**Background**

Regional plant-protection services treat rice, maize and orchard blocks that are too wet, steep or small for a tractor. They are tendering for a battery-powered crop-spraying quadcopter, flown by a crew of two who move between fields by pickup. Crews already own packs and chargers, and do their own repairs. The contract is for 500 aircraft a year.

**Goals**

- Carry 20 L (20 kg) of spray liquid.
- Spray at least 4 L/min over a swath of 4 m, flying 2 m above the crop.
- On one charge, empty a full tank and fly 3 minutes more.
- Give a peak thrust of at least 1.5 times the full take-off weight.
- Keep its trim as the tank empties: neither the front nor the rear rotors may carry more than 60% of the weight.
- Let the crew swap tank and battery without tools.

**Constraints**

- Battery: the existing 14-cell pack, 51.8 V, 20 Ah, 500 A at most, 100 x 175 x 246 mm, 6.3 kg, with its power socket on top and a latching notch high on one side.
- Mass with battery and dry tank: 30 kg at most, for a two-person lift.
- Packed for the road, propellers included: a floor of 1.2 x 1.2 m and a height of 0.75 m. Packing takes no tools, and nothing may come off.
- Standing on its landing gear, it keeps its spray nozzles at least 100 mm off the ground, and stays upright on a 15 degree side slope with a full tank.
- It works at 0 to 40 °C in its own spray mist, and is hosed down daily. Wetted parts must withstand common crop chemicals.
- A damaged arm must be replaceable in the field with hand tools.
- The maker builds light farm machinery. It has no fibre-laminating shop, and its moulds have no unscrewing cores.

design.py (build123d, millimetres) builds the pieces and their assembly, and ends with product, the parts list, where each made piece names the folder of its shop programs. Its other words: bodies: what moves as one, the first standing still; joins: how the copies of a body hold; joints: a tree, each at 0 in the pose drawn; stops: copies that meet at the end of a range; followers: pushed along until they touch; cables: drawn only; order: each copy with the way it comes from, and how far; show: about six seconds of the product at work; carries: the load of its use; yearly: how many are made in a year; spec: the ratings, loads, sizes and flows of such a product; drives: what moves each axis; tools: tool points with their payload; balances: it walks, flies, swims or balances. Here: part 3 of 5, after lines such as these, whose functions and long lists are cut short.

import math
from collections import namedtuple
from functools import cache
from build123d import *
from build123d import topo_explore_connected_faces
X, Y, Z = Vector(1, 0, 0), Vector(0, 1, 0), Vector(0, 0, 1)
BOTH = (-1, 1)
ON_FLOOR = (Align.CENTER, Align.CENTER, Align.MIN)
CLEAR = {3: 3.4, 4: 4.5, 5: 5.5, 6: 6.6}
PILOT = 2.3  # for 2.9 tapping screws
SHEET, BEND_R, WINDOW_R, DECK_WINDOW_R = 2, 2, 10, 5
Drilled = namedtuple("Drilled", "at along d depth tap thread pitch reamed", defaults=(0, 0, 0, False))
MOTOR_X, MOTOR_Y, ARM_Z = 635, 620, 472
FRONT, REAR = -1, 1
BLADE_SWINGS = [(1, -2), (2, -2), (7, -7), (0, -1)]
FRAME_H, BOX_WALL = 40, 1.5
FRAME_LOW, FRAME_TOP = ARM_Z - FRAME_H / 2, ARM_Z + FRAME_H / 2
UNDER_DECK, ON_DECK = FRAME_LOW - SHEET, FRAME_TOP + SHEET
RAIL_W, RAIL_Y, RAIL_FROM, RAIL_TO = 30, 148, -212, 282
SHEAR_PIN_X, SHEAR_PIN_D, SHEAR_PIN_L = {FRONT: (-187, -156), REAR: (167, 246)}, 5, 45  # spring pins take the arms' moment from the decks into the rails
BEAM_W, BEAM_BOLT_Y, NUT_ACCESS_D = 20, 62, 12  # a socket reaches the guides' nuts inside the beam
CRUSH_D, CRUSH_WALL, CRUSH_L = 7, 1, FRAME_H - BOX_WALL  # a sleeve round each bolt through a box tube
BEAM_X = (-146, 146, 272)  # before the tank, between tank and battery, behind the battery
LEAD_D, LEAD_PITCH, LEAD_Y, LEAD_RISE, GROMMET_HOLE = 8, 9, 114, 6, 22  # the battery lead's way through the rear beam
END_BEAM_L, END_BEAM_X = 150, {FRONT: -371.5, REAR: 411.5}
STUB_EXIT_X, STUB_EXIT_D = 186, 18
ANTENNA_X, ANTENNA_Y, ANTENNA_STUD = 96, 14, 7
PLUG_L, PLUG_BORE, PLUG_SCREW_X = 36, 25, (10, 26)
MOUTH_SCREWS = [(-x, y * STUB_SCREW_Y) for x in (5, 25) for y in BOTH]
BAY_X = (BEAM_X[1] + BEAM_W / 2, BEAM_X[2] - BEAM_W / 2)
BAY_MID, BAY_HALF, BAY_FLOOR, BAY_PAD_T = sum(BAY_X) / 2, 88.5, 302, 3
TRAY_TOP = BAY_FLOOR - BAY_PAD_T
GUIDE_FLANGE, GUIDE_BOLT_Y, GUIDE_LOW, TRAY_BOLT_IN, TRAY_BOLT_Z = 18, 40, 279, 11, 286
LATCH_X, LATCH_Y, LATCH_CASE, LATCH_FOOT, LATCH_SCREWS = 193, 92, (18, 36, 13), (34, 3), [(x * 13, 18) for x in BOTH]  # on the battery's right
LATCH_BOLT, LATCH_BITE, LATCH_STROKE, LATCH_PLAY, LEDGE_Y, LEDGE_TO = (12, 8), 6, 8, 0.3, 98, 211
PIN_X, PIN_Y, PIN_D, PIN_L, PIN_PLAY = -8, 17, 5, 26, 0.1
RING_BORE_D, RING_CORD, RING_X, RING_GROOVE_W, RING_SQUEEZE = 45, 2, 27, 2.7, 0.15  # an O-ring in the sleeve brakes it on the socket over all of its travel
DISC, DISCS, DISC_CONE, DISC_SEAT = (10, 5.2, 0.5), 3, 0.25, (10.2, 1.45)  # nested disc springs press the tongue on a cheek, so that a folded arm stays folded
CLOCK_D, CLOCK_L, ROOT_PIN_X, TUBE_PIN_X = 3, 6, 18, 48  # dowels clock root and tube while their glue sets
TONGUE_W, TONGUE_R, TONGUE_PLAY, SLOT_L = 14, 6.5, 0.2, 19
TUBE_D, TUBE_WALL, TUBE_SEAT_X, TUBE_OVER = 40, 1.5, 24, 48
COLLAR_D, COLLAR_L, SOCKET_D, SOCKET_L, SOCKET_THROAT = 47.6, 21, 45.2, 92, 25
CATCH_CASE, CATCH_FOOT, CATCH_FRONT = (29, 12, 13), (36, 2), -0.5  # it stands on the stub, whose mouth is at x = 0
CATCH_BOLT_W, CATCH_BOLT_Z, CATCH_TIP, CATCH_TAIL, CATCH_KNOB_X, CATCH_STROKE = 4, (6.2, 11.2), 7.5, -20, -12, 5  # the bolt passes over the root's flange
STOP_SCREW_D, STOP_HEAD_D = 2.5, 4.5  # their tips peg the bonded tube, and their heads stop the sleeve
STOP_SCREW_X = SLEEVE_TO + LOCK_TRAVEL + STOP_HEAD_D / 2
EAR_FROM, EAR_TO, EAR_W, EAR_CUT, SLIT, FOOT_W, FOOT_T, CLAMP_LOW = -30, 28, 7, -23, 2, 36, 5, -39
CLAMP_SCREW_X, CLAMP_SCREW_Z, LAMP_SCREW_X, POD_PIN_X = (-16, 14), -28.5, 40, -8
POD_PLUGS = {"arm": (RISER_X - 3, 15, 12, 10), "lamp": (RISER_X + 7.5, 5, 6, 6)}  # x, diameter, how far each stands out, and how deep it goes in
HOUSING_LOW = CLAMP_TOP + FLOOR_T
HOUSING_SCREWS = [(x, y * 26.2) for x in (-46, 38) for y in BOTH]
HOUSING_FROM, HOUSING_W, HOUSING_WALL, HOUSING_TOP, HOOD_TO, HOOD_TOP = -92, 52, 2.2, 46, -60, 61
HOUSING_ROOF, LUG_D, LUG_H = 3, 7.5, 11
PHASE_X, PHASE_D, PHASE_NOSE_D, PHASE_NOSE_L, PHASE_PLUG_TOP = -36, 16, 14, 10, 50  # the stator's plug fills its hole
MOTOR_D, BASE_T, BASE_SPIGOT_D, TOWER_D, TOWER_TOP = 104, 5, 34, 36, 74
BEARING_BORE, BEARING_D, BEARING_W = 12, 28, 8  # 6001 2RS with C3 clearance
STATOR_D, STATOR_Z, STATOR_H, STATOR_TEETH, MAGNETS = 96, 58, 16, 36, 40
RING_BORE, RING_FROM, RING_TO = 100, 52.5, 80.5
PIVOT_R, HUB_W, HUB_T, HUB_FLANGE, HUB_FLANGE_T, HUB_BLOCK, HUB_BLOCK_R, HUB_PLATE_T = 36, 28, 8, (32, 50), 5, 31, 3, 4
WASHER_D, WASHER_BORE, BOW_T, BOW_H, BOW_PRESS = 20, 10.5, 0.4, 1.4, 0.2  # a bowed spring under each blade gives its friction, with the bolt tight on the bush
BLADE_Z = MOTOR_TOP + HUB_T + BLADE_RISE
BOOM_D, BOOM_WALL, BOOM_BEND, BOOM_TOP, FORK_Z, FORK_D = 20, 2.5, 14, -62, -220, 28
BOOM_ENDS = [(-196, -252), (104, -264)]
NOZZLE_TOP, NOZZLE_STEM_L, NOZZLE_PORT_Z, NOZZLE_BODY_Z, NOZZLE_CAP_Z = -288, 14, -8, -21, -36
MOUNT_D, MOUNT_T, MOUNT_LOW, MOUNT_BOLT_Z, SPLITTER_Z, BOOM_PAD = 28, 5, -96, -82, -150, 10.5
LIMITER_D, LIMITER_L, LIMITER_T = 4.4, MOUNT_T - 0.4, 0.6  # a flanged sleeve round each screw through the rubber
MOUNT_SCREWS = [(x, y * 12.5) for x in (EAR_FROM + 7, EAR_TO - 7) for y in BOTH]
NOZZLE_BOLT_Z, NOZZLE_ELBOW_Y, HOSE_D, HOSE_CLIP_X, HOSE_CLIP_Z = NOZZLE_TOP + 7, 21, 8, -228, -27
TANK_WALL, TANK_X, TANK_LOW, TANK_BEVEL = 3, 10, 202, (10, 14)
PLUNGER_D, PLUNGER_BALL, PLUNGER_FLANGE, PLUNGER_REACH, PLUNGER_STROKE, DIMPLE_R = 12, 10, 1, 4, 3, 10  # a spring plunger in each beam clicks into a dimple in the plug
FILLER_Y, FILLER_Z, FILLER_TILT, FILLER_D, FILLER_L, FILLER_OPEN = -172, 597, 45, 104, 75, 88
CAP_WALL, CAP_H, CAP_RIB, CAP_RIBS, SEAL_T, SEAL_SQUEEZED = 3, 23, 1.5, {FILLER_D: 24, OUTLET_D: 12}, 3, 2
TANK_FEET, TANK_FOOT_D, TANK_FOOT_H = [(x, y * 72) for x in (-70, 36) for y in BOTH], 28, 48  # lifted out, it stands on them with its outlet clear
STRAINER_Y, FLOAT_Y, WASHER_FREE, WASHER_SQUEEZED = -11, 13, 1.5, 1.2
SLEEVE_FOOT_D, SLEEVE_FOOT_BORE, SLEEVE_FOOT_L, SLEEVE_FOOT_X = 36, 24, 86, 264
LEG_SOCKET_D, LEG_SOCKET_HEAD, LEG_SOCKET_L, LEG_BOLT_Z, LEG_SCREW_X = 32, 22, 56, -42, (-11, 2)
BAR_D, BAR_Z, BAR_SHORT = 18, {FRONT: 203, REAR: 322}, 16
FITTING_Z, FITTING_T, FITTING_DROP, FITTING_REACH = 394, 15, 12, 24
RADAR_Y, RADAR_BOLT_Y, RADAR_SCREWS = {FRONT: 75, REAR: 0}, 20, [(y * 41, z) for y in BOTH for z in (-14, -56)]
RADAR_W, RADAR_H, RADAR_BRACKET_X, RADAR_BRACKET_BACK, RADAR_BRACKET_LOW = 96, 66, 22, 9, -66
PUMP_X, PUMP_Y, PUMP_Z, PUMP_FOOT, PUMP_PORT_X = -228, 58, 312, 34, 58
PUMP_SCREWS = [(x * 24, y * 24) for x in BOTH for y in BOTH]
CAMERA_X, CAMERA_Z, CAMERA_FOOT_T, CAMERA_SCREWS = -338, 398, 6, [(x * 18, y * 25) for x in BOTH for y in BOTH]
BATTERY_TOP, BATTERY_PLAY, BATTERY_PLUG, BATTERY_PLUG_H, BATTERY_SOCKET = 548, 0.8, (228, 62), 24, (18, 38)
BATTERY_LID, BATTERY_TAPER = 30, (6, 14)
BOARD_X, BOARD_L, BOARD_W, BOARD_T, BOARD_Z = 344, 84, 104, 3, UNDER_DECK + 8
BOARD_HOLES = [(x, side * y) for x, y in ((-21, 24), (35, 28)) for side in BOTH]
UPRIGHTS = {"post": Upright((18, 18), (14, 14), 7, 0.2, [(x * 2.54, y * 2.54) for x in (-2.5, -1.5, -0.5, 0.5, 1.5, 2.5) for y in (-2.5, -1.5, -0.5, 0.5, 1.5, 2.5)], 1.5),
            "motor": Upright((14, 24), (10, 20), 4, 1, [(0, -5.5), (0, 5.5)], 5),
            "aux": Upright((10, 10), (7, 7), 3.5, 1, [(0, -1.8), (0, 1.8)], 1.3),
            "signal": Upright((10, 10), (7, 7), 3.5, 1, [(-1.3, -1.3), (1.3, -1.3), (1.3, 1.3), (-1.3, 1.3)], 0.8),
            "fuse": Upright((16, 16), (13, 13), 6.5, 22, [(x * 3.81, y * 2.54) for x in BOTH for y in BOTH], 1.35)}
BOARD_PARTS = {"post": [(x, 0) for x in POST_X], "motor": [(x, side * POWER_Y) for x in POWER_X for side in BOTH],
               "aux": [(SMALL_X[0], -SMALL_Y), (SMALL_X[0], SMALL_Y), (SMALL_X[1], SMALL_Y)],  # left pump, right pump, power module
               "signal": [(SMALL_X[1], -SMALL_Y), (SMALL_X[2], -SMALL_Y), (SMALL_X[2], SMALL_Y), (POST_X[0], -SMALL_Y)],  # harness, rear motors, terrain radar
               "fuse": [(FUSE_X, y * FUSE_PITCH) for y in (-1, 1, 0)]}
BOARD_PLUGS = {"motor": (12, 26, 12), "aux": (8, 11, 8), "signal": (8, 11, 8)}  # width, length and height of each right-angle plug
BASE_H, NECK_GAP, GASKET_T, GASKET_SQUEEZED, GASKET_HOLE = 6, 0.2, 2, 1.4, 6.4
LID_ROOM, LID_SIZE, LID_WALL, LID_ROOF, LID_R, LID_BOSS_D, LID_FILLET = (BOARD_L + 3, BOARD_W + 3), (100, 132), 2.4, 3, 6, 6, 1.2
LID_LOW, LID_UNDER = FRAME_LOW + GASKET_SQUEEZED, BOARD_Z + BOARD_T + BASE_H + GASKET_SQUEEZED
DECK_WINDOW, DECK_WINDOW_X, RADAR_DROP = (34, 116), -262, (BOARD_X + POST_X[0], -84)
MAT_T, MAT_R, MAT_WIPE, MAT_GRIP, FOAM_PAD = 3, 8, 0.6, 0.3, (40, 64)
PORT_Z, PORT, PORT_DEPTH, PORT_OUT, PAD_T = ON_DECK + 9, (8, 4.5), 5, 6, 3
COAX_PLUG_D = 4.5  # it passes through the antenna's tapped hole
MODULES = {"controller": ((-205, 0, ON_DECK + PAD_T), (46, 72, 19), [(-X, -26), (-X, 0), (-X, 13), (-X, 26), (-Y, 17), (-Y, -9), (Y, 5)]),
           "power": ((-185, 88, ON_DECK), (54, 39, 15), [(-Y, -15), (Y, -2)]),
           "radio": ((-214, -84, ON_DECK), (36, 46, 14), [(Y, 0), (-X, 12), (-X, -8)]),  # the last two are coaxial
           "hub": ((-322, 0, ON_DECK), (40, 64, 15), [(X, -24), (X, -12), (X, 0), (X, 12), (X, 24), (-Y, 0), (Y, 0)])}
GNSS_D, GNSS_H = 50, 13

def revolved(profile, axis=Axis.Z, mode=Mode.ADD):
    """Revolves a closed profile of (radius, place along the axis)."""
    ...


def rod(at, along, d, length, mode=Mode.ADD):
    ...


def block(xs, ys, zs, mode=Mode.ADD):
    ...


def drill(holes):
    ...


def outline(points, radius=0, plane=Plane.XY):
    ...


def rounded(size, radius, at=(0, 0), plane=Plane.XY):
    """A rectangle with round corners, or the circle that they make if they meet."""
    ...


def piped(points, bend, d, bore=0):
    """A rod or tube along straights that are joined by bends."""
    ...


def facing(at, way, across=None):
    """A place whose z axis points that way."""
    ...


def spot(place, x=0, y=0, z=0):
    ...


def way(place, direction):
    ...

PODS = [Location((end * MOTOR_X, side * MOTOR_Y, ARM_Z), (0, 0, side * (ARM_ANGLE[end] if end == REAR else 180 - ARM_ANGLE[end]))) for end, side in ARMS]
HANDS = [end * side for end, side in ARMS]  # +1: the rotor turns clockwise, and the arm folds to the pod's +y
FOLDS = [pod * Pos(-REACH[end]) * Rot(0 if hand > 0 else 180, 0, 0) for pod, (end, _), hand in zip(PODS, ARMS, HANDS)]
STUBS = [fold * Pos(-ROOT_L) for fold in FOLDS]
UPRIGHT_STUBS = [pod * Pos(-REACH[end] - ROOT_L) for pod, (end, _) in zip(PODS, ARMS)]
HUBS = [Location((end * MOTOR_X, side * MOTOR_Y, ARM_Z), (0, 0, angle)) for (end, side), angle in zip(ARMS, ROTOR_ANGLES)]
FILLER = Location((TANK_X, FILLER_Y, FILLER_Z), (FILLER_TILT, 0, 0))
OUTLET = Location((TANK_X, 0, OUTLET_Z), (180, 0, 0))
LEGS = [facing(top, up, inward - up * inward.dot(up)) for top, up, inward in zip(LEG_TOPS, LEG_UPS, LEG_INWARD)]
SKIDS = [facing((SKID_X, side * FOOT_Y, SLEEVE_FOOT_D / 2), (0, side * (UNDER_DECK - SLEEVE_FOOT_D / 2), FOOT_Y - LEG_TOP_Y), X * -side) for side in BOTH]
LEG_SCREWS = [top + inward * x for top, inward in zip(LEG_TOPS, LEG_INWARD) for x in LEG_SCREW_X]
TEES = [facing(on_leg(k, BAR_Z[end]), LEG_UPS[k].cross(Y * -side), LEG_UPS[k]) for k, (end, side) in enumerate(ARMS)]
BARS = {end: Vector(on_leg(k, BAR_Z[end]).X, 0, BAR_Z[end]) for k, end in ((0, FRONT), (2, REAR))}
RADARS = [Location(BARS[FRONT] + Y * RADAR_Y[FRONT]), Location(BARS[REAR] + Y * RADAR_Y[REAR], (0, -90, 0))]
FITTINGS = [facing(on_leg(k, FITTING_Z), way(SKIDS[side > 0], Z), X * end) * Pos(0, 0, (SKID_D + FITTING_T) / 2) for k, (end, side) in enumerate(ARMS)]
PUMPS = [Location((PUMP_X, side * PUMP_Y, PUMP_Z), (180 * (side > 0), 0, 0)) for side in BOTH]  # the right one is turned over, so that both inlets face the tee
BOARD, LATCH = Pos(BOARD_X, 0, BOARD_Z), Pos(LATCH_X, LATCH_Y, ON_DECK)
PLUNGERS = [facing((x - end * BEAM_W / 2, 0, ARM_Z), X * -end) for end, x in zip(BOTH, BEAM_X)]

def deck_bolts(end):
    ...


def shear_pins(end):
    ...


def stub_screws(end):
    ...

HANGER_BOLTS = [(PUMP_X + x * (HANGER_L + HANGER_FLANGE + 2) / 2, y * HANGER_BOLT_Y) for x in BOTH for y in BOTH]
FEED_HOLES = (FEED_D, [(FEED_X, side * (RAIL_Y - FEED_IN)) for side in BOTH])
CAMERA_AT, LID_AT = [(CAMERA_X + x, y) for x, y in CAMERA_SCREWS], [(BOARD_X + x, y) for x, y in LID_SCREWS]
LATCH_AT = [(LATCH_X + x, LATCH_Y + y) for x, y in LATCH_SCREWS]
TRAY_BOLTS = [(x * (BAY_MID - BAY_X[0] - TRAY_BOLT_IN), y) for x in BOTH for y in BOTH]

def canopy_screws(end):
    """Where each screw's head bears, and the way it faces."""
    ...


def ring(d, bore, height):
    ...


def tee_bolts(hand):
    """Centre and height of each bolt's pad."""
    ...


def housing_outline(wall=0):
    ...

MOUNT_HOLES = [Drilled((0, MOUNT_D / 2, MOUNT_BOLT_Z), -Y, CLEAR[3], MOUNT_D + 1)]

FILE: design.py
def make_boom_mount(drilled=True):
    """Rubber: its hollow neck yields when a boom strikes something."""
    with BuildPart() as part:
        extrude(rounded((EAR_TO - EAR_FROM, FOOT_W), 5, ((EAR_TO + EAR_FROM) / 2, 0), Plane.XY.offset(CLAMP_LOW)), -MOUNT_T)
        revolved([(0, CLAMP_LOW - MOUNT_T), (MOUNT_D / 2 + 3, CLAMP_LOW - MOUNT_T), (MOUNT_D / 2, CLAMP_LOW - MOUNT_T - 8), (MOUNT_D / 2, MOUNT_LOW + 5), (MOUNT_D / 2 - 2, MOUNT_LOW),
                  (BOOM_D / 2, MOUNT_LOW), (BOOM_D / 2, BOOM_TOP), (BOOM_D / 2 - 2, BOOM_TOP), (BOOM_D / 2 - 2, CLAMP_LOW - MOUNT_T - 1), (0, CLAMP_LOW - MOUNT_T - 1)])
        drill([Drilled((x, y, CLAMP_LOW), -Z, LIMITER_D, MOUNT_T + 1) for x, y in MOUNT_SCREWS])
        if drilled:
            drill(MOUNT_HOLES)
    return part.part


BOOM_BOLTS = [(0, FORK_Z, FORK_D / 2 + 0.5), *((x, NOZZLE_BOLT_Z, BOOM_PAD) for x, _ in BOOM_ENDS)]  # x, z and the height of the pad
BOOM_POSTS = [(0, MOUNT_BOLT_Z, BOOM_D / 2 - 1), (0, SPLITTER_Z, BOOM_D / 2 - 1), (0, FORK_Z, FORK_D / 2 - 1)]


@cache
def boom_body(wall=0):
    """The Y, lying in the xz plane; with wall, the room inside, which runs out through its three ends."""
    with BuildPart() as part:
        with Locations((0, 0, FORK_Z)):
            Sphere(FORK_D / 2 - wall, rotation=(90, 0, 0))
        rod((0, 0, FORK_Z + 4), Z, BOOM_D - 2 * wall, BOOM_TOP - FORK_Z - 4 + wall)
        for x, z in BOOM_ENDS:
            start = Vector(0, 0, FORK_Z) + Vector(x, 0, z - FORK_Z).normalized() * 4
            add(piped([start, (x, 0, z), (x, 0, NOZZLE_TOP - wall)], BOOM_BEND, BOOM_D - 1 - 2 * wall))
    return part.part


@cache
def boom_outside(side):
    with BuildPart() as part:
        add(boom_body())
        for x, z, high in BOOM_BOLTS:
            with Locations(facing((x, 0, z), Y * side)):
                Cone(4.6, 4, high, align=ON_FLOOR)
    return part.part


def boom_half(side):
    with BuildPart() as part:
        add(boom_outside(side))
        add(boom_body(BOOM_WALL), mode=Mode.SUBTRACT)
        for x, z, high in BOOM_POSTS:
            with Locations(facing((x, 0, z), Y * side)):
                Cone(3.2, 3.5, high, align=ON_FLOOR)
        split(bisect_by=Plane((0, 0, 0), z_dir=Y * side))
        with Locations(*(facing((x, 0, z), Y * side) for x, z in {hole[:2] for hole in BOOM_BOLTS + BOOM_POSTS})):
            Cone(CLEAR[3] / 2 + 0.1, CLEAR[3] / 2 - 0.1, FORK_D / 2 + 1, align=ON_FLOOR, mode=Mode.SUBTRACT)
    return part.part


def make_boom_half():
    return boom_half(1)


def make_boom_mate():
    return boom_half(-1)


# ---------------------------------------------------------------- standard parts

CAP_HEAD, KEY = {STOP_SCREW_D: STOP_HEAD_D, 3: 5.5, 4: 7, 5: 8.5}, {STOP_SCREW_D: 2, 3: 2.5, 4: 3, 5: 4, 6: 5}
BUTTON_HEAD = {3: (5.7, 1.65), 4: (7.6, 2.2), 5: (9.5, 2.75), 6: (10.5, 3.3), 8: (14, 4.4)}
LOCK_NUT = {3: (5.5, 4), 4: (7, 5)}
GRIP, FIRM_GRIP = 0.04, 0.09  # by which a plug or stem is larger than its socket, and a press-in pin or sleeve than its hole


def hexagon(across, z, height, mode=Mode.ADD):
    with BuildSketch(Plane.XY.offset(z)) as sketch:
        RegularPolygon(across / 2, 6, major_radius=False)
    extrude(sketch.sketch, height, mode=mode)


@cache
def cap_screw(d, length):
    with BuildPart() as part:
        rod((0, 0, 0), -Z, d, length)
        rod((0, 0, 0), Z, CAP_HEAD[d], d)
        hexagon(KEY[d], d, -0.55 * d, Mode.SUBTRACT)
    return part.part


@cache
def button_screw(d, length):
    head, high = BUTTON_HEAD[d]
    with BuildPart() as part:
        revolved([(0, -length), (d / 2, -length), (d / 2, 0), (head / 2, 0), (head / 2, 0.15 * high), (0.4 * head, 0.6 * high), (0.22 * head, high), (0, high)])
        hexagon(0.62 * d, high, -0.6 * high, Mode.SUBTRACT)
    return part.part


@cache
def tapping_screw(length):
    with BuildPart() as part:
        revolved([(0, -length), (0.3, -length), (1.45, 2.3 - length), (1.45, 0), (2.75, 0), (2.75, 1.4), (1.8, 2.4), (0, 2.4)])
        block((-1.4, 1.4), (-0.3, 0.3), (1.2, 2.4), Mode.SUBTRACT)
        block((-0.3, 0.3), (-1.4, 1.4), (1.2, 2.4), Mode.SUBTRACT)
    return part.part


def limiter():
    """Its end bears on z = 0."""
    with BuildPart() as part:
        revolved([(1.6, 0), (LIMITER_D / 2, 0), (LIMITER_D / 2, LIMITER_L), (4, LIMITER_L), (4, LIMITER_L + LIMITER_T), (1.6, LIMITER_L + LIMITER_T)])
    return part.part


def bowed_spring(d, bore, strip, fitted):
    """Drawn a little into what it presses on."""
    r, high = d / 2, fitted + BOW_PRESS
    with BuildPart() as part:
        with BuildSketch(Plane.XZ):
            with BuildLine():
                for z in (0, strip):
                    ThreePointArc((-r - 0.1, high - strip + z), (0, z), (r + 0.1, high - strip + z))
                for x in BOTH:
                    Line((x * (r + 0.1), high - strip), (x * (r + 0.1), high))
            make_face()
        extrude(amount=d, both=True)
        add(ring(d, bore, high + 1).moved(Pos(0, 0, -0.5)), mode=Mode.INTERSECT)
    return part.part


def disc_spring():
    """The top one of a stack is drawn a little into the cheek that it presses on."""
    d, bore, strip = DISC
    with BuildPart() as part:
        revolved([(d / 2, 0), (d / 2, strip), (bore / 2, strip + DISC_CONE), (bore / 2, DISC_CONE)])
    return part.part


BALL_D, BALL_CIRCLE_R = 4.8, 10


def bearing_outer_ring():
    """With its seals, which lie back from its faces, and its balls, which are drawn as one ring"""
    with BuildPart() as part:
        revolved([(8.75, 0.3), (12, 0.3), (12, 0), (BEARING_D / 2, 0), (BEARING_D / 2, BEARING_W), (12, BEARING_W), (12, BEARING_W - 0.3), (8.75, BEARING_W - 0.3)])
        with Locations((0, 0, BEARING_W / 2)):
            Torus(BALL_CIRCLE_R, BALL_D / 2)
    return part.part


def bearing_inner_ring():
    with BuildPart() as part:
        add(ring(17.1, BEARING_BORE, BEARING_W))
        with Locations((0, 0, BEARING_W / 2)):
            Torus(BALL_CIRCLE_R, BALL_D / 2 + 0.03, mode=Mode.SUBTRACT)
    return part.part


def nut(d, across, high, collar=0):
    with BuildPart() as part:
        hexagon(across, 0, high - collar)
        if collar:
            rod((0, 0, high - collar), Z, across - 0.6, collar)
        rod((0, 0, 0), Z, d, high, Mode.SUBTRACT)
    return part.part


@cache
def lock_nut(d):
    return nut(d, *LOCK_NUT[d], 1.7)


def clinch_nut():
    with BuildPart() as part:
        revolved([(1.5, -0.9), (2.1, -0.9), (2.1, 0), (3.15, 0), (3.15, 1.5), (1.5, 1.5)])
    return part.part


def dowel(d, length, bore=0):
    """With a bore it is a spring pin, slit along +y and drawn as it sits in its hole."""
    with BuildPart() as part:
        rod((0, 0, 0), Z, d, length)
        chamfer(part.edges().filter_by(GeomType.CIRCLE), round(d / 10, 1))
        if bore:
            rod((0, 0, 0), Z, bore, length, Mode.SUBTRACT)
            block((-0.1, 0.1), (0, d), (0, length), Mode.SUBTRACT)
    return part.part


def o_ring(bore, cord):
    with BuildPart() as part:
        Torus((bore + cord) / 2, cord / 2)
    return part.part


def grommet():
    """It grips the two leads, which lie side by side along x."""
    with BuildPart() as part:
        r = GROMMET_HOLE / 2
        revolved([(0, -BOX_WALL - 1.5), (r + 1.4, -BOX_WALL - 1.5), (r + 1.4, -BOX_WALL), (r + 0.1, -BOX_WALL), (r + 0.1, 0), (r + 1.4, 0), (r + 1.4, 1.5), (0, 1.5)])
        drill([Drilled((x * LEAD_PITCH / 2, 0, 1.5), -Z, LEAD_D, BOX_WALL + 4) for x in BOTH])
    return part.part


def cable_bush(hole, length):
    """Its flange bears on z = 0."""
    with BuildPart() as part:
        r = hole / 2
        revolved([(r - 0.8, -length), (r + GRIP / 2, -length), (r + GRIP / 2, 0), (r + 1.2, 0), (r + 1.2, 1.2), (r - 0.3, 1.2), (r - 0.8, 0.7)])
    return part.part


# ---------------------------------------------------------------- bought units

def stator():
    yoke, coil = 33, 4.5
    with BuildPart() as part:
        with BuildSketch(Plane.XY.offset(STATOR_Z)):
            Circle(yoke + 0.5)
            Circle(yoke - 4, mode=Mode.SUBTRACT)
            Circle(TOWER_D / 2 + 2.5)
            with PolarLocations(25, 6, 30):
                Rectangle(12, 4)
            with PolarLocations(STATOR_D / 2 - 1.2, STATOR_TEETH):
                Rectangle(2.2, 6.6)
            Circle(TOWER_D / 2, mode=Mode.SUBTRACT)
        extrude(amount=STATOR_H)
        with Locations((0, 0, STATOR_Z + STATOR_H / 2)), PolarLocations(yoke + 6.5, STATOR_TEETH):
            Box(13, 5.2, STATOR_H + 2 * coil)
    return part.part


def magnet_ring():
    with BuildPart() as part:
        add(ring(MOTOR_D, RING_BORE, RING_TO - RING_FROM).moved(Pos(0, 0, RING_FROM)))
        with Locations((0, 0, STATOR_Z + STATOR_H / 2)), PolarLocations(RING_BORE / 2 - 0.6, MAGNETS):
            Box(2, 6.4, STATOR_H + 2)
    return part.part


CONTROLLER_TOP, CONTROLLER_PLAY = 38, 0.4


def speed_controller():
    """A potted block with its capacitors under the hood; the housing's walls guide its socket onto the stator's plug."""
    with BuildPart() as part:
        extrude(housing_outline(HOUSING_WALL + CONTROLLER_PLAY).moved(Pos(0, 0, HOUSING_LOW)), CONTROLLER_TOP - HOUSING_LOW, taper=2.2)
        drill([Drilled((x, y, HOUSING_LOW), Z, LUG_D + 1 + CONTROLLER_PLAY, CONTROLLER_TOP) for x, y in HOUSING_SCREWS])
        for y in BOTH:
            rod(((HOUSING_FROM + HOOD_TO) / 2, y * 10, CONTROLLER_TOP), Z, 18, 18)
        drill([Drilled((PHASE_X, 0, CONTROLLER_TOP), -Z, PHASE_NOSE_D, PHASE_NOSE_L), *(Drilled((x, 0, HOUSING_LOW), Z, d - 1, deep) for x, d, _, deep in POD_PLUGS.values())])
    return part.part


def round_plug(d, out, deep):
    """Its shoulder bears on z = 0; its contacts, key and seal aren't drawn"""
    with BuildPart() as part:
        rod((0, 0, 0), Z, d, out)
        rod((0, 0, 0), -Z, d - 1 + GRIP, deep)
    return part.part


def phase_plug():
    """Its flange lies on the motor's base, and its cup is potted round the wires."""
    r, seat = PHASE_D / 2 - 0.05, HOUSING_TOP + BASE_T
    with BuildPart() as part:
        revolved([(0, PHASE_PLUG_TOP), (r - 0.7, PHASE_PLUG_TOP), (r - 0.7, seat + 1), (r + 1.5, seat + 1), (r + 1.5, seat), (r, seat), (r, CONTROLLER_TOP + 1), (PHASE_NOSE_D / 2, CONTROLLER_TOP),
                  (PHASE_NOSE_D / 2, CONTROLLER_TOP - PHASE_NOSE_L + 2), (PHASE_NOSE_D / 2 - 1, CONTROLLER_TOP - PHASE_NOSE_L), (0, CONTROLLER_TOP - PHASE_NOSE_L)])
    return part.part


LAMP_PLUG_X, LENS_FLUTES = 31, 16


def arm_lamp():
    r = TUBE_D / 2 - TUBE_WALL - 0.1
    with BuildPart() as part:
        revolved([(0, LAMP_PLUG_X), (r, LAMP_PLUG_X), (r, TUBE_OVER), (22, TUBE_OVER), (22, TUBE_OVER + 22), (0, TUBE_OVER + 22)], Axis.X)
        fillet(part.edges().group_by(Axis.X)[-1], 12)
        with BuildSketch(Plane.YZ.offset(TUBE_OVER + 2)):  # the lens's flutes
            with PolarLocations(23, LENS_FLUTES, 180 / LENS_FLUTES):
                Circle(2)
        extrude(amount=20, mode=Mode.SUBTRACT)
        rod((TUBE_OVER + 8, 0, -15), -Z, 14, 18)
        drill([Drilled((LAMP_SCREW_X, y * r, 0), Y * -y, PILOT, 10) for y in BOTH])
    return part.part


NOZZLE_ELBOW_TOP = 1

def nozzle_body(side):
    """Its anti-drip diaphragm lies under the cap at +x; the swivel elbow is turned to one side."""
    with BuildPart() as part:
        revolved([(0, NOZZLE_STEM_L), (6.95, NOZZLE_STEM_L), (6.95, 0), (8, 0), (8, -12), (11, -13), (11, NOZZLE_CAP_Z + 4), (8, NOZZLE_CAP_Z + 2), (8, NOZZLE_CAP_Z - 10), (0, NOZZLE_CAP_Z - 10)])
        rod((0, 0, NOZZLE_BODY_Z), X, 20, 17)
        rod((15, 0, NOZZLE_BODY_Z), X, 29, 17)
        fillet(part.edges().group_by(Axis.X)[-1], 5)
        rod((0, 0, NOZZLE_PORT_Z), Y * side, 10, NOZZLE_ELBOW_Y)
        rod((0, side * NOZZLE_ELBOW_Y, NOZZLE_PORT_Z - 6), Z, 13, NOZZLE_ELBOW_TOP - NOZZLE_PORT_Z + 6)
        drill([Drilled((0, side * NOZZLE_ELBOW_Y, NOZZLE_ELBOW_TOP), -Z, 5, NOZZLE_ELBOW_TOP - NOZZLE_PORT_Z + 3), Drilled((0, 0, NOZZLE_PORT_Z), Y * side, 4, NOZZLE_ELBOW_Y),
               Drilled((0, 0, NOZZLE_PORT_Z + 3), -Z, 5, 45), Drilled((0, -8, NOZZLE_BOLT_Z - NOZZLE_TOP), Y, CLEAR[3], 16)])
    return part.part


def nozzle_cap():
    with BuildPart() as part:
        revolved([(8, 0), (13, 0), (13, -12), (9, -18), (6, -18), (5, -23), (0.6, -23), (0.6, -20), (2.5, -18), (2.5, -10), (8, -10)])
        for x in BOTH:
            block((x * 12, x * 17), (-2, 2), (-10, 0))
    return part.part


def push_in(ports):
    """Sockets for 8 mm hose, each from a point on the body along a direction, bored to meet."""
    for at, along, length in ports:
        rod(at, along, FITTING_T, length)
    drill([Drilled(Vector(at), along, 6, length + 1) for at, along, length in ports])


def leg_fitting(branch):
    """The screw passes through its ear at the origin; the hose runs along x."""
    run = Y * FITTING_DROP
    with BuildPart() as part:
        rod(Z * (-FITTING_T / 2), Z, 10, FITTING_T - 3)
        block((-4, 4), (0, FITTING_DROP - 4), (-FITTING_T / 2 + 1, 4))
        push_in([(run - X * FITTING_REACH, X, 2 * FITTING_REACH), *([(run, Y, FITTING_REACH)] if branch else [])])
        drill([Drilled(Z * FITTING_T, -Z, CLEAR[3], 2 * FITTING_T)])
    return part.part


SPLITTER_X, SPLITTER_UP, SPLITTER_DOWN = 8, 30, 22


def hose_splitter():
    with BuildPart() as part:
        block((-SPLITTER_X, SPLITTER_X), (-FITTING_T / 2, FITTING_T / 2), (-5, 13))
        for x in BOTH:
            rod((x * SPLITTER_X, 0, 13), -Z, FITTING_T - 1, 13 + SPLITTER_DOWN)
        rod((0, 0, 12), Z, FITTING_T - 1, SPLITTER_UP - 12)
        drill([Drilled((0, 0, 6), Z, 6, SPLITTER_UP), Drilled((-SPLITTER_X, 0, 8), X, 5, 2 * SPLITTER_X), *(Drilled((x * SPLITTER_X, 0, 11), -Z, 6, 40) for x in BOTH), Drilled((0, -FITTING_T, 0), Y, CLEAR[3], 2 * FITTING_T)])
    return part.part


def hose_clip():
    with BuildPart() as part:
        with BuildSketch(Plane.YZ):
            Circle(TUBE_D / 2 + 1.2)
            with Locations((0, HOSE_CLIP_Z)):
                Circle(HOSE_D / 2 + 2.4)
                Circle(HOSE_D / 2 + 0.6, mode=Mode.SUBTRACT)
            Circle(TUBE_D / 2, mode=Mode.SUBTRACT)
        extrude(amount=2.5, both=True)
    return part.part


PUMP_PORT_Y, PUMP_D, PUMP_FRONT, SUCTION_D = 38, 52, -45, 12
PUMP_SOCKET_X, PUMP_SOCKET_Y, PUMP_PLUG = (14, -24), -29, (8, 10, 8)  # supply and orders; the plugs pass through the feed bushes


def pump_case():
    """The inlet faces +y, the outlet and the sockets -y; it has a foot above and below. Its diaphragm and check valves aren't drawn"""
    with BuildPart() as part:
        rod((PUMP_FRONT, 0, 0), X, PUMP_D, 76)
        extrude(rounded((56, 56), 12, plane=Plane.YZ.offset(30)), 48)
        for z in BOTH:
            extrude(rounded((62, 62), 6, plane=Plane.XY.offset(z * PUMP_FOOT)), -7 * z)
            for y in BOTH:
                block((-28, 28), (y * 14, y * 18), (z * 15, z * (PUMP_FOOT - 7)))
        rod((PUMP_PORT_X, -PUMP_PORT_Y, 0), Y, 19, 2 * PUMP_PORT_Y)
        for x in PUMP_SOCKET_X:
            rod((x, PUMP_SOCKET_Y, 0), Y, 11, 8)
        revolved([(0, PUMP_FRONT), (4.05, PUMP_FRONT), (4.05, -30), (16, -30), (16, 10), (4.05, 10), (4.05, 32), (14, 32), (14, 44), (0, 44)], Axis.X, Mode.SUBTRACT)
        drill([*(Drilled((PUMP_PORT_X, y * PUMP_PORT_Y, 0), Y * -y, d, 12) for y, d in zip(BOTH, (HOSE_D, SUCTION_D))), Drilled((PUMP_PORT_X, -PUMP_PORT_Y, 0), Y, 6, 2 * PUMP_PORT_Y),
               *(Drilled((x, PUMP_SOCKET_Y, 0), Y, PUMP_PLUG[0] - 1, PUMP_PLUG[2]) for x in PUMP_SOCKET_X), *(Drilled((x, y, z * PUMP_FOOT), Z * -z, 4, 7) for x, y in PUMP_SCREWS for z in BOTH)])
    return part.part


def pump_rotor():
    with BuildPart() as part:
        revolved([(0, PUMP_FRONT + 1), (4, PUMP_FRONT + 1), (4, -29.9), (15.5, -29.9), (15.5, 9.9), (4, 9.9), (4, 34), (0, 34)], Axis.X)
        rod((33, 0, 1.5), X, 22, 8)
    return part.part


TEE_STEM, METER_Z, METER_D, METER_LOW = 36, -52, 36, -80


def suction_tee():
    gap = PUMP_Y - PUMP_PORT_Y
    with BuildPart() as part:
        rod((0, -gap, 0), Y, 19, 2 * gap)
        rod((0, -gap - 12, 0), Y, 12 + GRIP, 2 * gap + 24)
        rod((0, 0, 0), -Z, 12 + GRIP, TEE_STEM)
        drill([Drilled((0, -gap - 12, 0), Y, 9, 2 * gap + 24), Drilled((0, 0, 0), -Z, 8, TEE_STEM + 1)])
    return part.part


def flowmeter():
    with BuildPart() as part:
        rod((0, 0, 12 - TEE_STEM), -Z, 19, 12 - TEE_STEM - METER_LOW)
        rod((-14, 0, METER_Z), X, METER_D, 28)
        drill([Drilled((0, 0, 12 - TEE_STEM), -Z, 12, 12), Drilled((0, 0, 0), -Z, 8, 90)])
    return part.part


ELBOW_Z, ELBOW_REACH, FLOAT_STEM, BREATHER_STEM = 13, 26, 14, 8


def outlet_elbow():
    with BuildPart() as part:
        rod((0, 0, CAP_WALL), Z, 20, 20)
        rod((0, 0, CAP_WALL), -Z, 14, CAP_WALL + 10)
        rod((0, 0, ELBOW_Z), -X, 18, ELBOW_REACH)
        drill([Drilled((0, 0, ELBOW_Z + 5), -Z, 9, 40), Drilled((0, 0, ELBOW_Z), -X, 8, 30)])
    return part.part


def outlet_strainer():
    with BuildPart() as part:
        revolved([(7, 0), (11, 0), (11, -46), (0, -46), (0, -44), (9, -44), (9, -10), (7, -10)])
        for angle in (0, 90):
            with Locations(Location((0, 0, -26), (0, 0, angle))):
                Box(30, 6, 28, mode=Mode.SUBTRACT)
    return part.part


def float_switch():
    with BuildPart() as part:
        revolved([(0, FLOAT_STEM), (4, FLOAT_STEM), (4, 0), (8, 0), (8, -4), (4, -4), (4, -12), (9.5, -12), (9.5, -34), (4, -34), (4, -44), (0, -44)])
    return part.part


def filler_strainer():
    r = FILLER_OPEN / 2 - 1
    with BuildPart() as part:
        revolved([(r + 3.5, 0), (r + 3.5, SEAL_SQUEEZED), (r - 1, SEAL_SQUEEZED), (r - 9, -44), (0, -44), (0, -45), (r - 8, -45), (r, 0)])
        with Locations((0, 0, -25)), PolarLocations(r - 5, 8):
            Box(14, 18, 28, mode=Mode.SUBTRACT)
    return part.part


def breather():
    with BuildPart() as part:
        rod((0, 0, 0), -Z, 6, BREATHER_STEM)
        hexagon(10, 0, 8)
        rod((0, 0, 4.5), -Y, 4, 32)
        drill([Drilled((0, 0, 6), -Z, 2.5, BREATHER_STEM + 7), Drilled((0, 0, 4.5), -Y, 2, 33)])
    return part.part


def battery():
    high, deep = BATTERY_TOP - BAY_FLOOR, BAY_X[1] - BAY_X[0] - 2 * (SHEET + BATTERY_PLAY)
    plan = (deep, 2 * (BAY_HALF - BATTERY_PLAY))
    with BuildPart() as part:
        extrude(rounded(plan, 6), high)
        fillet(part.edges().group_by(Axis.Z)[-1], 4)
        split(bisect_by=Plane.XY.offset(BATTERY_TAPER[1]))
        loft([rounded([size - 2 * by for size in plan], 6 - by / 2, plane=Plane.XY.offset(z)) for by, z in ((BATTERY_TAPER[0], 0), (0, BATTERY_TAPER[1]))], ruled=True)
        seam = Plane.XY.offset(high - BATTERY_LID)
        extrude(rounded([size + 2 for size in plan], 7, plane=seam) - rounded([size - 1.2 for size in plan], 5.4, plane=seam), 0.8, mode=Mode.SUBTRACT)
        block([LATCH_X - BAY_MID + side * (LATCH_BOLT[0] / 2 + 2) for side in BOTH], (plan[1] / 2 - LATCH_BITE - 2, plan[1]),
              [ON_DECK + LATCH_FOOT[1] - BAY_FLOOR + z for z in (-LATCH_PLAY, LATCH_BOLT[1] + 2)], Mode.SUBTRACT)
        for x in BOTH:
            block((x * (deep / 2 - 5), x * deep), (-68, 68), (0, high - 36), Mode.SUBTRACT)
        for y in BOTH:
            side = Plane.XZ.offset(-y * (BAY_HALF - BATTERY_PLAY))
            extrude(rounded((62, 150), 5, (0, high - 134), side), y * 1.5, taper=55, mode=Mode.SUBTRACT)
            extrude(rounded((26, 16), 7, (0, high - 16), side), y * 3, mode=Mode.SUBTRACT)
        extrude(rounded((30, 76), 4, (24, -8), Plane.XY.offset(high)), -1, mode=Mode.SUBTRACT)
        with BuildSketch(Plane.YZ.offset(-10)):
            with BuildLine():
                ThreePointArc((-74, high - 2), (-6, high + 32), (62, high - 2))
                ThreePointArc((-62, high - 2), (-6, high + 25), (50, high - 2))
                Line((-74, high - 2), (-62, high - 2))
                Line((50, high - 2), (62, high - 2))
            make_face()
        extrude(amount=11, both=True)
        extrude(rounded(BATTERY_SOCKET, 4, (BATTERY_PLUG[0] - BAY_MID, BATTERY_PLUG[1]), Plane.XY.offset(high)), -14, mode=Mode.SUBTRACT)
    return part.part


def battery_plug():
    with BuildPart() as part:
        extrude(rounded([size + 6 for size in BATTERY_SOCKET], 5), BATTERY_PLUG_H)
        extrude(rounded([size + GRIP for size in BATTERY_SOCKET], 4), -14)
    return part.part


LATCH_TIP, LATCH_TAIL, KNOB_Y, KNOB_D = BAY_HALF - BATTERY_PLAY - LATCH_BITE - LATCH_Y, 22, 14, 6


def latch_case():
    """It stands on z = 0, and its bolt comes out of y = 0; the slot of the knob ends the bolt's stroke both ways."""
    (wide, long, high), (foot_w, foot_t) = LATCH_CASE, LATCH_FOOT
    with BuildPart() as part:
        extrude(rounded((wide, long), 2, (0, long / 2)), high)
        extrude(rounded((foot_w, 16), 4, (0, LATCH_SCREWS[0][1])), foot_t)
        block([side * (LATCH_BOLT[0] / 2 + 0.1) for side in BOTH], (0, long - 2), (foot_t - 0.1, foot_t + LATCH_BOLT[1] + 0.1), Mode.SUBTRACT)
        block((-KNOB_D / 2 - 0.2, KNOB_D / 2 + 0.2), (KNOB_Y - KNOB_D / 2, KNOB_Y + KNOB_D / 2 + LATCH_STROKE), (foot_t, high), Mode.SUBTRACT)
        drill([Drilled((x, y, 0), Z, CLEAR[3], foot_t + 1) for x, y in LATCH_SCREWS])
    return part.part


def latch_bolt():
    """The battery's foot pushes it back by its bevel, against a spring inside the case."""
    low, high = LATCH_FOOT[1], LATCH_FOOT[1] + LATCH_BOLT[1]
    with BuildPart() as part:
        extrude(outline([(LATCH_TIP, low), (LATCH_TAIL, low), (LATCH_TAIL, high), (LATCH_TIP + LATCH_BITE + 1, high), (LATCH_TIP, low + 0.5)], 0, Plane.YZ), LATCH_BOLT[0] / 2, both=True)
        block((-KNOB_D / 2, KNOB_D / 2), (KNOB_Y - KNOB_D / 2, KNOB_Y + KNOB_D / 2), (high, LATCH_CASE[2] + 1))
        rod((0, KNOB_Y, LATCH_CASE[2] + 1), Z, 12, 12)
        fillet(part.edges().group_by(Axis.Z)[-1], 3)
    return part.part


def catch_case():
    """It stands on z = 0, and its bolt comes out toward +x; the slot of the knob ends the bolt's stroke both ways."""
    (long, wide, high), (foot_w, foot_t), (low, top) = CATCH_CASE, CATCH_FOOT, CATCH_BOLT_Z
    sides = [side * (CATCH_BOLT_W / 2 + 0.1) for side in BOTH]
    with BuildPart() as part:
        extrude(rounded((long, wide), 2, (CATCH_FRONT - long / 2, 0)), high)
        extrude(rounded((long, foot_w), 2, (CATCH_FRONT - long / 2, 0)), foot_t)
        block((CATCH_FRONT - long + 3, 0), sides, (low - 0.1, top + 0.1), Mode.SUBTRACT)
        block((CATCH_KNOB_X - 2 - CATCH_STROKE, CATCH_KNOB_X + 2), sides, (top, high), Mode.SUBTRACT)
        drill([Drilled((x, y, 0), Z, CLEAR[3], foot_t + 1) for x, y in MOUTH_SCREWS])
    return part.part


def catch_bolt():
    """A spring inside the case presses it into the sleeve's notches."""
    (low, top), high = CATCH_BOLT_Z, CATCH_CASE[2] + 1
    sides = [side * CATCH_BOLT_W / 2 for side in BOTH]
    with BuildPart() as part:
        block((CATCH_TAIL, CATCH_TIP), sides, (low, top))
        block((CATCH_KNOB_X - 2, CATCH_KNOB_X + 2), sides, (top, high))
        rod((CATCH_KNOB_X, 0, high), Z, 10, 8)
        fillet(part.edges().group_by(Axis.Z)[-1], 2)
    return part.part


def plunger_body():
    """Its flange bears on z = 0; its lip keeps the ball in."""
    r, bore, centre = (PLUNGER_D + FIRM_GRIP) / 2, PLUNGER_BALL / 2 + 0.05, PLUNGER_REACH - PLUNGER_BALL / 2
    lip, floor = math.sqrt((PLUNGER_BALL / 2) ** 2 - (PLUNGER_FLANGE - centre) ** 2), centre - PLUNGER_BALL / 2 - PLUNGER_STROKE
    with BuildPart() as part:
        revolved([(0, -BEAM_W), (r, -BEAM_W), (r, 0), (r + 1.2, 0), (r + 0.2, PLUNGER_FLANGE), (lip, PLUNGER_FLANGE), (bore, PLUNGER_FLANGE - 1), (bore, floor), (0, floor)])
    return part.part


def plunger_ball():
    with BuildPart() as part:
        with Locations((0, 0, PLUNGER_REACH - PLUNGER_BALL / 2)):
            Sphere(PLUNGER_BALL / 2)
    return part.part


CAMERA_DROP = UNDER_DECK - CAMERA_Z


def camera_mount():
    with BuildPart() as part:
        extrude(rounded((46, 60), 5, plane=Plane.XY.offset(CAMERA_DROP)), -CAMERA_FOOT_T)
        for y in BOTH:
            block((-12, 12), (y * 22, y * 30), (-12, CAMERA_DROP - CAMERA_FOOT_T))
            rod((14, y * 41, 0), -X, 26, 34)
            rod((-20, y * 41, 0), X, 20, 2, Mode.SUBTRACT)
        drill([Drilled((0, -26, 0), Y, 8.1, 52), *(Drilled((x, y, CAMERA_DROP), -Z, CLEAR[3], CAMERA_FOOT_T + 1) for x, y in CAMERA_SCREWS)])
    return part.part


def camera_head():
    with BuildPart() as part:
        rod((0, -21.9, 0), Y, 42, 43.8)
        rod((0, -25.5, 0), Y, 8, 51)
        rod((0, 0, 0), -X, 22, 32)
        rod((-32, 0, 0), X, 15, 2, Mode.SUBTRACT)
    return part.part


RADAR_MID = sum(z for _, z in RADAR_SCREWS) / len(RADAR_SCREWS)


def radar():
    back = Plane.YZ.offset(-RADAR_BRACKET_X)
    with BuildPart() as part:
        extrude(rounded((RADAR_W, RADAR_H - 6), 8, (0, RADAR_MID), back), -7)
        extrude(rounded((70, RADAR_H), 6, (0, RADAR_MID), back), -19)
        fillet(part.edges().group_by(Axis.X)[0], 3)
        drill([Drilled((-RADAR_BRACKET_X, y, z), -X, 4, 7) for y, z in RADAR_SCREWS])
    return part.part


def antenna():
    with BuildPart() as part:
        revolved([(0, ANTENNA_STUD), (3.175, ANTENNA_STUD), (3.175, 0), (5, 0), (5, -22), (3.8, -26), (3, -103), (1.5, -105), (0, -105)])
    return part.part


def port_places(name):
    """Each port of a module, facing out, in the module's frame."""
    centre, size, ports = MODULES[name]
    return [facing(Vector(out.X * size[0] / 2 + abs(out.Y) * along, out.Y * size[1] / 2 + abs(out.X) * along, PORT_Z - centre[2]), out, Z.cross(out)) for out, along in ports]


def is_coaxial(name, k):
    return name == "radio" and k > 0


def module(name):
    size = MODULES[name][1]
    with BuildPart() as part:
        extrude(rounded(size[:2], 2), size[2])
        chamfer(part.edges().group_by(Axis.Z)[-1], 0.8)
        for k, port in enumerate(port_places(name)):
            with Locations(port):
                if is_coaxial(name, k):
                    Cylinder((COAX_PLUG_D - 1) / 2, 2 * PORT_DEPTH, mode=Mode.SUBTRACT)
                else:
                    Box(*PORT, 2 * PORT_DEPTH, mode=Mode.SUBTRACT)
    return part.part


def module_plug():
    with BuildPart() as part:
        block([side * (PORT[0] + GRIP) / 2 for side in BOTH], [side * (PORT[1] + GRIP) / 2 for side in BOTH], (-PORT_DEPTH, PORT_OUT))
    return part.part


def foam_pad():
    with BuildPart() as part:
        extrude(rounded(FOAM_PAD, 2), PAD_T)
    return part.part


def satellite_receiver():
    with BuildPart() as part:
        rod((0, 0, 0), Z, GNSS_D, GNSS_H)
        fillet(part.edges().group_by(Axis.Z)[-1], 4)
    return part.part


def upright_top(kind):
    """Over the board's top face."""
    return BASE_H + GASKET_SQUEEZED + LID_ROOF + UPRIGHTS[kind].proud


def keyed(kind, by=0):
    """A socket's mouth, with one corner cut so that its plug goes in one way only."""
    w, h = (size / 2 - 1.7 + by for size in UPRIGHTS[kind].neck)
    return outline([(-w, -h), (w, -h), (w, h - w), (0, h), (-w, h)])


def board_part(kind):
    """It stands on the board, and the gasket under the cover's roof seals on its base. Solder pins aren't drawn"""
    base, neck, corner, _, pins, hole = UPRIGHTS[kind]
    with BuildPart() as part:
        extrude(rounded(base, 1), BASE_H)
        extrude(rounded(neck, corner), upright_top(kind))
        if kind in BOARD_PLUGS:
            extrude(keyed(kind).moved(Pos(0, 0, upright_top(kind))), -PLUG_NOSE, mode=Mode.SUBTRACT)
        elif kind == "post":
            rod((0, 0, 1), Z, POST_THREAD, upright_top(kind), Mode.SUBTRACT)
            with BuildSketch():  # square pins, whose corners cut into the holes' plating
                with Locations(*pins):
                    RegularPolygon((hole + FIRM_GRIP) / 2, 4, rotation=45)
            extrude(amount=-BOARD_T - 1)
        else:  # the slot of the fuse's cap
            block((-4, 4), (-0.6, 0.6), (upright_top(kind) - 1.5, upright_top(kind)), Mode.SUBTRACT)
    return part.part


def board_plug(kind):
    """It bears on z = 0, and its lead leaves toward +y."""
    wide, long, high = BOARD_PLUGS[kind]
    with BuildPart() as part:
        extrude(rounded((wide, long), 2), high)
        fillet(part.edges().group_by(Axis.Z)[-1], 1.5)
        extrude(keyed(kind, GRIP / 2), -PLUG_NOSE)
    return part.part


PLUG_NOSE, POST_THREAD, LUG_PALM, LUG_T, LUG_BARREL, LUG_REACH, WAVE_T, BOOT_WALL, BOOT_H, BOOT_PRESS = 8, 8, 17, 2.5, 9.6, 26, 0.5, 1.2, 12, 0.3


def cable_lug():
    with BuildPart() as part:
        rod((0, 0, 0), Z, LUG_PALM, LUG_T)
        block((-4, 4), (0, 14), (0, LUG_T))
        rod((0, 11, LUG_BARREL / 2), Y, LUG_BARREL, LUG_REACH - 11)
        rod((0, 0, 0), Z, POST_THREAD + 0.4, LUG_T, Mode.SUBTRACT)
    return part.part


def lug_boot():
    """It grips the lug, and its rim presses on the cover's roof."""
    rim = -UPRIGHTS["post"].proud - BOOT_PRESS
    with BuildPart() as part:
        for wall, mode in ((BOOT_WALL, Mode.ADD), (-GRIP / 2, Mode.SUBTRACT)):
            rod((0, 0, rim), Z, LUG_PALM + 2 * wall, BOOT_H - BOOT_WALL + wall - rim, mode)
            block([side * (LUG_BARREL / 2 + wall) for side in BOTH], (0, LUG_REACH), (rim, BOOT_H - BOOT_WALL + wall), mode)
    return part.part


# ---------------------------------------------------------------- where each copy stands

def each(frames, *places):
    return [frame * place for frame in frames for place in places]


def upright(points, z, up=1):
    return [facing((x, y, z), Z * up) for x, y in points]


def behind(bolts, grip):
    """The nut of each bolt."""
    return [bolt * Pos(0, 0, -grip) * Rot(180, 0, 0) for bolt in bolts]


def sideways(frames, x, half, z=0):
    return each(frames, *(facing((x, y * half, z), Y * y) for y in BOTH))


def boom_bolts(x, z, half):
    """Their heads are on the side that the hoses run on."""
    return [pod * facing((x, -hand * half, z), Y * -hand) for pod, hand in zip(PODS, HANDS)]


def by_arm(*lists):
    return [place for places in zip(*lists) for place in places]


def on_board(kind, z=0):
    """Those on the left are turned round, so that their leads leave outward."""
    return [BOARD * Location((x, y, BOARD_T + z), (0, 0, 180 * (y < 0))) for x, y in BOARD_PARTS[kind]]


GUIDES = [Pos(BAY_X[0]), Location((BAY_X[1], 0, 0), (0, 0, 180))]
PIVOTS = [[hub * Rot(0, 0, turn) * Pos(PIVOT_R, 0, BLADE_Z) * Rot(0, 0, swing) for turn, swing in zip((0, 180), swings)] for hub, swings in zip(HUBS, BLADE_SWINGS)]
ALL_PIVOTS = [pivot for pair in PIVOTS for pivot in pair]
NOZZLES = [[pod * Location((x, 0, NOZZLE_TOP), (0, 0, 0 if x > 0 else 180)) for x, _ in BOOM_ENDS] for pod in PODS]
FILLER_CAP, OUTLET_CAP = (place * Pos(0, 0, SEAL_SQUEEZED) for place in (FILLER, OUTLET))
LEG_FITTINGS = [place if way(place, Y).Z < 0 else place * Rot(0, 0, 180) for place in FITTINGS]
SUCTION, CAMERA = Pos(PUMP_X + PUMP_PORT_X, 0, PUMP_Z), Pos(CAMERA_X, 0, CAMERA_Z)
PORTS = {name: [Pos(*MODULES[name][0]) * port for port in port_places(name)] for name in MODULES}
LUGS = on_board("post", upright_top("post"))
DECK_BOLTS = upright(deck_bolts(FRONT) + deck_bolts(REAR), ON_DECK)
LEG_BOLTS = each(LEGS, facing((0, LEG_SOCKET_D / 2, LEG_BOLT_Z), Y))
TEE_BOLTS = [each(TEES, Pos(at.X, at.Y, high)) for at, high in tee_bolts(1)]
RADAR_BOLTS = each(RADARS, *upright([(0, y * RADAR_BOLT_Y) for y in BOTH], BAR_D / 2 + SHEET))
GUIDE_BOLTS = each(GUIDES, *(facing((SHEET, y * GUIDE_BOLT_Y, ARM_Z), X) for y in BOTH))
TRAY_SCREWS = [facing((BAY_MID + x, y * (BAY_HALF + SHEET), TRAY_BOLT_Z), Y * y) for x, y in TRAY_BOLTS]
MOUNT_BOLTS, FORK_BOLTS = boom_bolts(0, MOUNT_BOLT_Z, MOUNT_D / 2), boom_bolts(*BOOM_BOLTS[0])
SPLITTER_BOLTS, NOZZLE_BOLTS = boom_bolts(0, SPLITTER_Z, BOOM_D / 2 + FITTING_T), by_arm(*(boom_bolts(*bolt) for bolt in BOOM_BOLTS[1:]))
HOME = [Location()]
CATCHES = each(UPRIGHT_STUBS, Pos(0, 0, FRAME_H / 2))

PLACES = {
    "Left rail": [Pos(0, -RAIL_Y, ARM_Z)], "Right rail": [Pos(0, RAIL_Y, ARM_Z)],
    "Cross beam": [Location((x, 0, ARM_Z), (0, 0, 180 * (x == BEAM_X[1]))) for x in BEAM_X],
    "End beam": [Location((x, 0, ARM_Z), (0, 0, 90 - 90 * end)) for end, x in END_BEAM_X.items()],
    "Crush sleeve": each(DECK_BOLTS, Pos(0, 0, -SHEET - CRUSH_L)),
    "Front stub": UPRIGHT_STUBS[:2], "Rear stub": UPRIGHT_STUBS[2:], "Mouth screw": each(CATCHES, *upright(MOUTH_SCREWS, CATCH_FOOT[1])),
    "Catch case": CATCHES, "Catch bolt": CATCHES,
    "Exit bush": [*each(STUBS[:2], facing((-STUB_EXIT_X, FRAME_H / 2, 0), Y)), *upright([RADAR_DROP], UNDER_DECK, -1)],
    "Front lower deck": [Pos(0, 0, UNDER_DECK)], "Rear lower deck": [Pos(0, 0, UNDER_DECK)], "Front upper deck": [Pos(0, 0, FRAME_TOP)], "Rear upper deck": [Pos(0, 0, FRAME_TOP)],
    "Deck bolt": DECK_BOLTS, "Deck nut": behind(DECK_BOLTS, ON_DECK - UNDER_DECK), "Shear pin": upright(shear_pins(FRONT) + shear_pins(REAR), ARM_Z - SHEAR_PIN_L / 2),
    "Stub screw": [place for z, up in ((UNDER_DECK, -1), (ON_DECK, 1)) for place in upright(stub_screws(FRONT) + stub_screws(REAR), z, up)],
    "Battery guide": GUIDES, "Guide bolt": GUIDE_BOLTS, "Guide nut": behind(GUIDE_BOLTS, SHEET + BOX_WALL),
    "Battery tray": [Pos(BAY_MID, 0, TRAY_TOP)], "Battery pad": [Pos(BAY_MID, 0, TRAY_TOP)], "Tray bolt": TRAY_SCREWS, "Tray nut": behind(TRAY_SCREWS, 2 * SHEET),
    "Grommet": [facing((BEAM_X[2] + x * BEAM_W / 2, LEAD_Y, ARM_Z + LEAD_RISE), X * x, Y) for x in BOTH],
    "Feed bush": [*upright(FEED_HOLES[1], UNDER_DECK, -1), *upright(FEED_HOLES[1], ON_DECK)],
    "Battery": [Pos(BAY_MID, 0, BAY_FLOOR)], "Battery plug": [Pos(*BATTERY_PLUG, BATTERY_TOP)],
    "Latch case": [LATCH], "Latch bolt": [LATCH], "Latch screw": upright(LATCH_AT, ON_DECK + LATCH_FOOT[1]), "Latch nut": upright(LATCH_AT, FRAME_TOP, -1),
    "Tank plunger": PLUNGERS, "Plunger ball": PLUNGERS,
    "Distribution board": [BOARD], "Board standoff": each([BOARD], *upright(BOARD_HOLES, UNDER_DECK - BOARD_Z)), "Board screw": each([BOARD], *upright(BOARD_HOLES, BOARD_T)),
    **{f"{kind.capitalize()} {half}": on_board(kind, z) for kind in BOARD_PLUGS for half, z in (("socket", 0), ("plug", upright_top(kind)))}, "Fuse holder": on_board("fuse"),
    "Terminal post": on_board("post"), "Cable lug": LUGS, "Lug washer": each(LUGS, Pos(0, 0, LUG_T)), "Lug screw": each(LUGS, Pos(0, 0, LUG_T + WAVE_T)), "Lug boot": LUGS,
    "Cover gasket": [Pos(BOARD_X, 0, FRAME_LOW)], "Socket gasket": [BOARD * Pos(0, 0, BOARD_T + BASE_H)], "Board cover": [Pos(BOARD_X, 0, LID_LOW)],
    "Cover nut": upright(LID_AT, UNDER_DECK, -1), "Cover screw": upright(LID_AT, LID_LOW + LID_WALL), "Deck mat": [Pos(0, 0, ON_DECK)],
    "Flight controller": [Pos(*MODULES["controller"][0])], "Power module": [Pos(*MODULES["power"][0])], "Radio receiver": [Pos(*MODULES["radio"][0])], "Spray hub": [Pos(*MODULES["hub"][0])],
    "Foam pad": [Pos(*MODULES["controller"][0]) * Pos(0, 0, -PAD_T)], "Satellite receiver": [Pos(*MODULES["hub"][0]) * Pos(0, 0, MODULES["hub"][1][2])],
    "Module plug": [port for name, ports in PORTS.items() for k, port in enumerate(ports) if not is_coaxial(name, k)], "Antenna plug": PORTS["radio"][1:],
    "Antenna": [Pos(spot(stub, -ANTENNA_X, -ANTENNA_Y) - Z * (FRAME_H / 2)) for stub in STUBS[:2]],
    "Camera mount": [CAMERA], "Camera head": [CAMERA], "Camera screw": upright(CAMERA_AT, UNDER_DECK - CAMERA_FOOT_T, -1), "Camera nut": upright(CAMERA_AT, FRAME_LOW),
    "Front canopy": HOME, "Rear canopy": HOME, "Canopy screw": [facing(at, out) for end in BOTH for at, out in canopy_screws(end)],
    "Pump hanger": [Pos(PUMP_X, 0, UNDER_DECK)], "Hanger bolt": upright(HANGER_BOLTS, FRAME_LOW, -1), "Hanger nut": upright(HANGER_BOLTS, UNDER_DECK - SHEET, -1),
    "Pump": PUMPS, "Pump rotor": PUMPS, "Pump screw": each([Pos(pump.position) for pump in PUMPS], *upright(PUMP_SCREWS, PUMP_FOOT + SHEET)),
    "Pump plug": each(PUMPS, *(facing((x, PUMP_SOCKET_Y, 0), -Y) for x in PUMP_SOCKET_X)), "Suction tee": [SUCTION], "Flowmeter": [SUCTION],
    "Hose tee": LEG_FITTINGS[:2], "Hose union": LEG_FITTINGS[2:], "Fitting screw": each(LEG_FITTINGS, Pos(0, 0, FITTING_T / 2 - 3)),
    "Tank": HOME, "Tank foot": upright(TANK_FEET, TANK_LOW, -1),
    "Filler strainer": [FILLER], "Filler seal": [FILLER_CAP * Pos(0, 0, -SEAL_T)], "Filler cap": [FILLER_CAP], "Breather": [FILLER_CAP * Pos(0, 0, CAP_WALL)], "Breather nut": [FILLER_CAP * Rot(180, 0, 0)],
    "Outlet seal": [OUTLET_CAP * Pos(0, 0, -SEAL_T)], "Outlet cap": [OUTLET_CAP], "Outlet strainer": [OUTLET_CAP * Pos(0, STRAINER_Y)],
    "Elbow washer": [OUTLET_CAP * Pos(0, STRAINER_Y, CAP_WALL)], "Outlet elbow": [OUTLET_CAP * Pos(0, STRAINER_Y, WASHER_SQUEEZED)],
    "Float washer": [OUTLET_CAP * Pos(0, FLOAT_Y, -WASHER_FREE)], "Float switch": [OUTLET_CAP * Pos(0, FLOAT_Y, -WASHER_SQUEEZED)], "Float nut": [OUTLET_CAP * Pos(0, FLOAT_Y, CAP_WALL)],
    "Left skid": SKIDS[:1], "Right skid": SKIDS[1:], "Foot sleeve": each(SKIDS, *(facing((x * SLEEVE_FOOT_X - SLEEVE_FOOT_L / 2, 0, 0), X) for x in BOTH)),
    "Leg socket": LEGS, "Leg screw": upright([(p.X, p.Y) for p in LEG_SCREWS], FRAME_LOW + BOX_WALL), "Leg bolt": LEG_BOLTS + TEE_BOLTS[0],
    "Leg nut": behind(LEG_BOLTS, LEG_SOCKET_D) + behind(TEE_BOLTS[0], 2 * tee_bolts(1)[0][1]),
    "Front crossbar": [Pos(BARS[FRONT])], "Rear crossbar": [Pos(BARS[REAR])], "Tee half": TEES, "Tee mate": each(TEES, Rot(180, 0, 0)),
    "Bar bolt": TEE_BOLTS[1] + RADAR_BOLTS, "Bar nut": behind(TEE_BOLTS[1], 2 * tee_bolts(1)[1][1]) + behind(RADAR_BOLTS, BAR_D + SHEET),
    "Radar bracket": RADARS, "Radar": RADARS, "Radar screw": each(RADARS, *(facing((SHEET - RADAR_BRACKET_X, y, z), X) for y, z in RADAR_SCREWS)),
    "Hinge root": FOLDS, "Root screw": by_arm(*(sideways(STUBS, -x, FRAME_H / 2)[side::2] for x in PLUG_SCREW_X for side in (0, 1))),
    "Lock ring": each(FOLDS, facing((RING_X, 0, 0), X)), "Hinge pin": each(FOLDS, Pos(PIN_X, PIN_Y, -PIN_L / 2)),
    "Hinge socket": FOLDS, "Lock sleeve": FOLDS, "Hinge bush": each(FOLDS, facing((-SLOT_L - 3.8, 0, 0), -X)), "Stop screw": sideways(FOLDS, STOP_SCREW_X, SOCKET_D / 2),
    "Fold spring": each(FOLDS, *(Pos(PIN_X, PIN_Y, TONGUE_W / 2 - DISC_SEAT[1] + n * DISC[2]) for n in range(DISCS))),
    "Root pin": each(STUBS, *(facing((-ROOT_PIN_X, 0, z * (FRAME_H / 2 - CLOCK_L)), Z * z) for z in BOTH)), "Tube pin": sideways(FOLDS, TUBE_PIN_X, SOCKET_D / 2 - CLOCK_L - 0.1),
    "Front arm tube": PODS[:2], "Rear arm tube": PODS[2:], "Hose clip": each(PODS, Pos(HOSE_CLIP_X)),
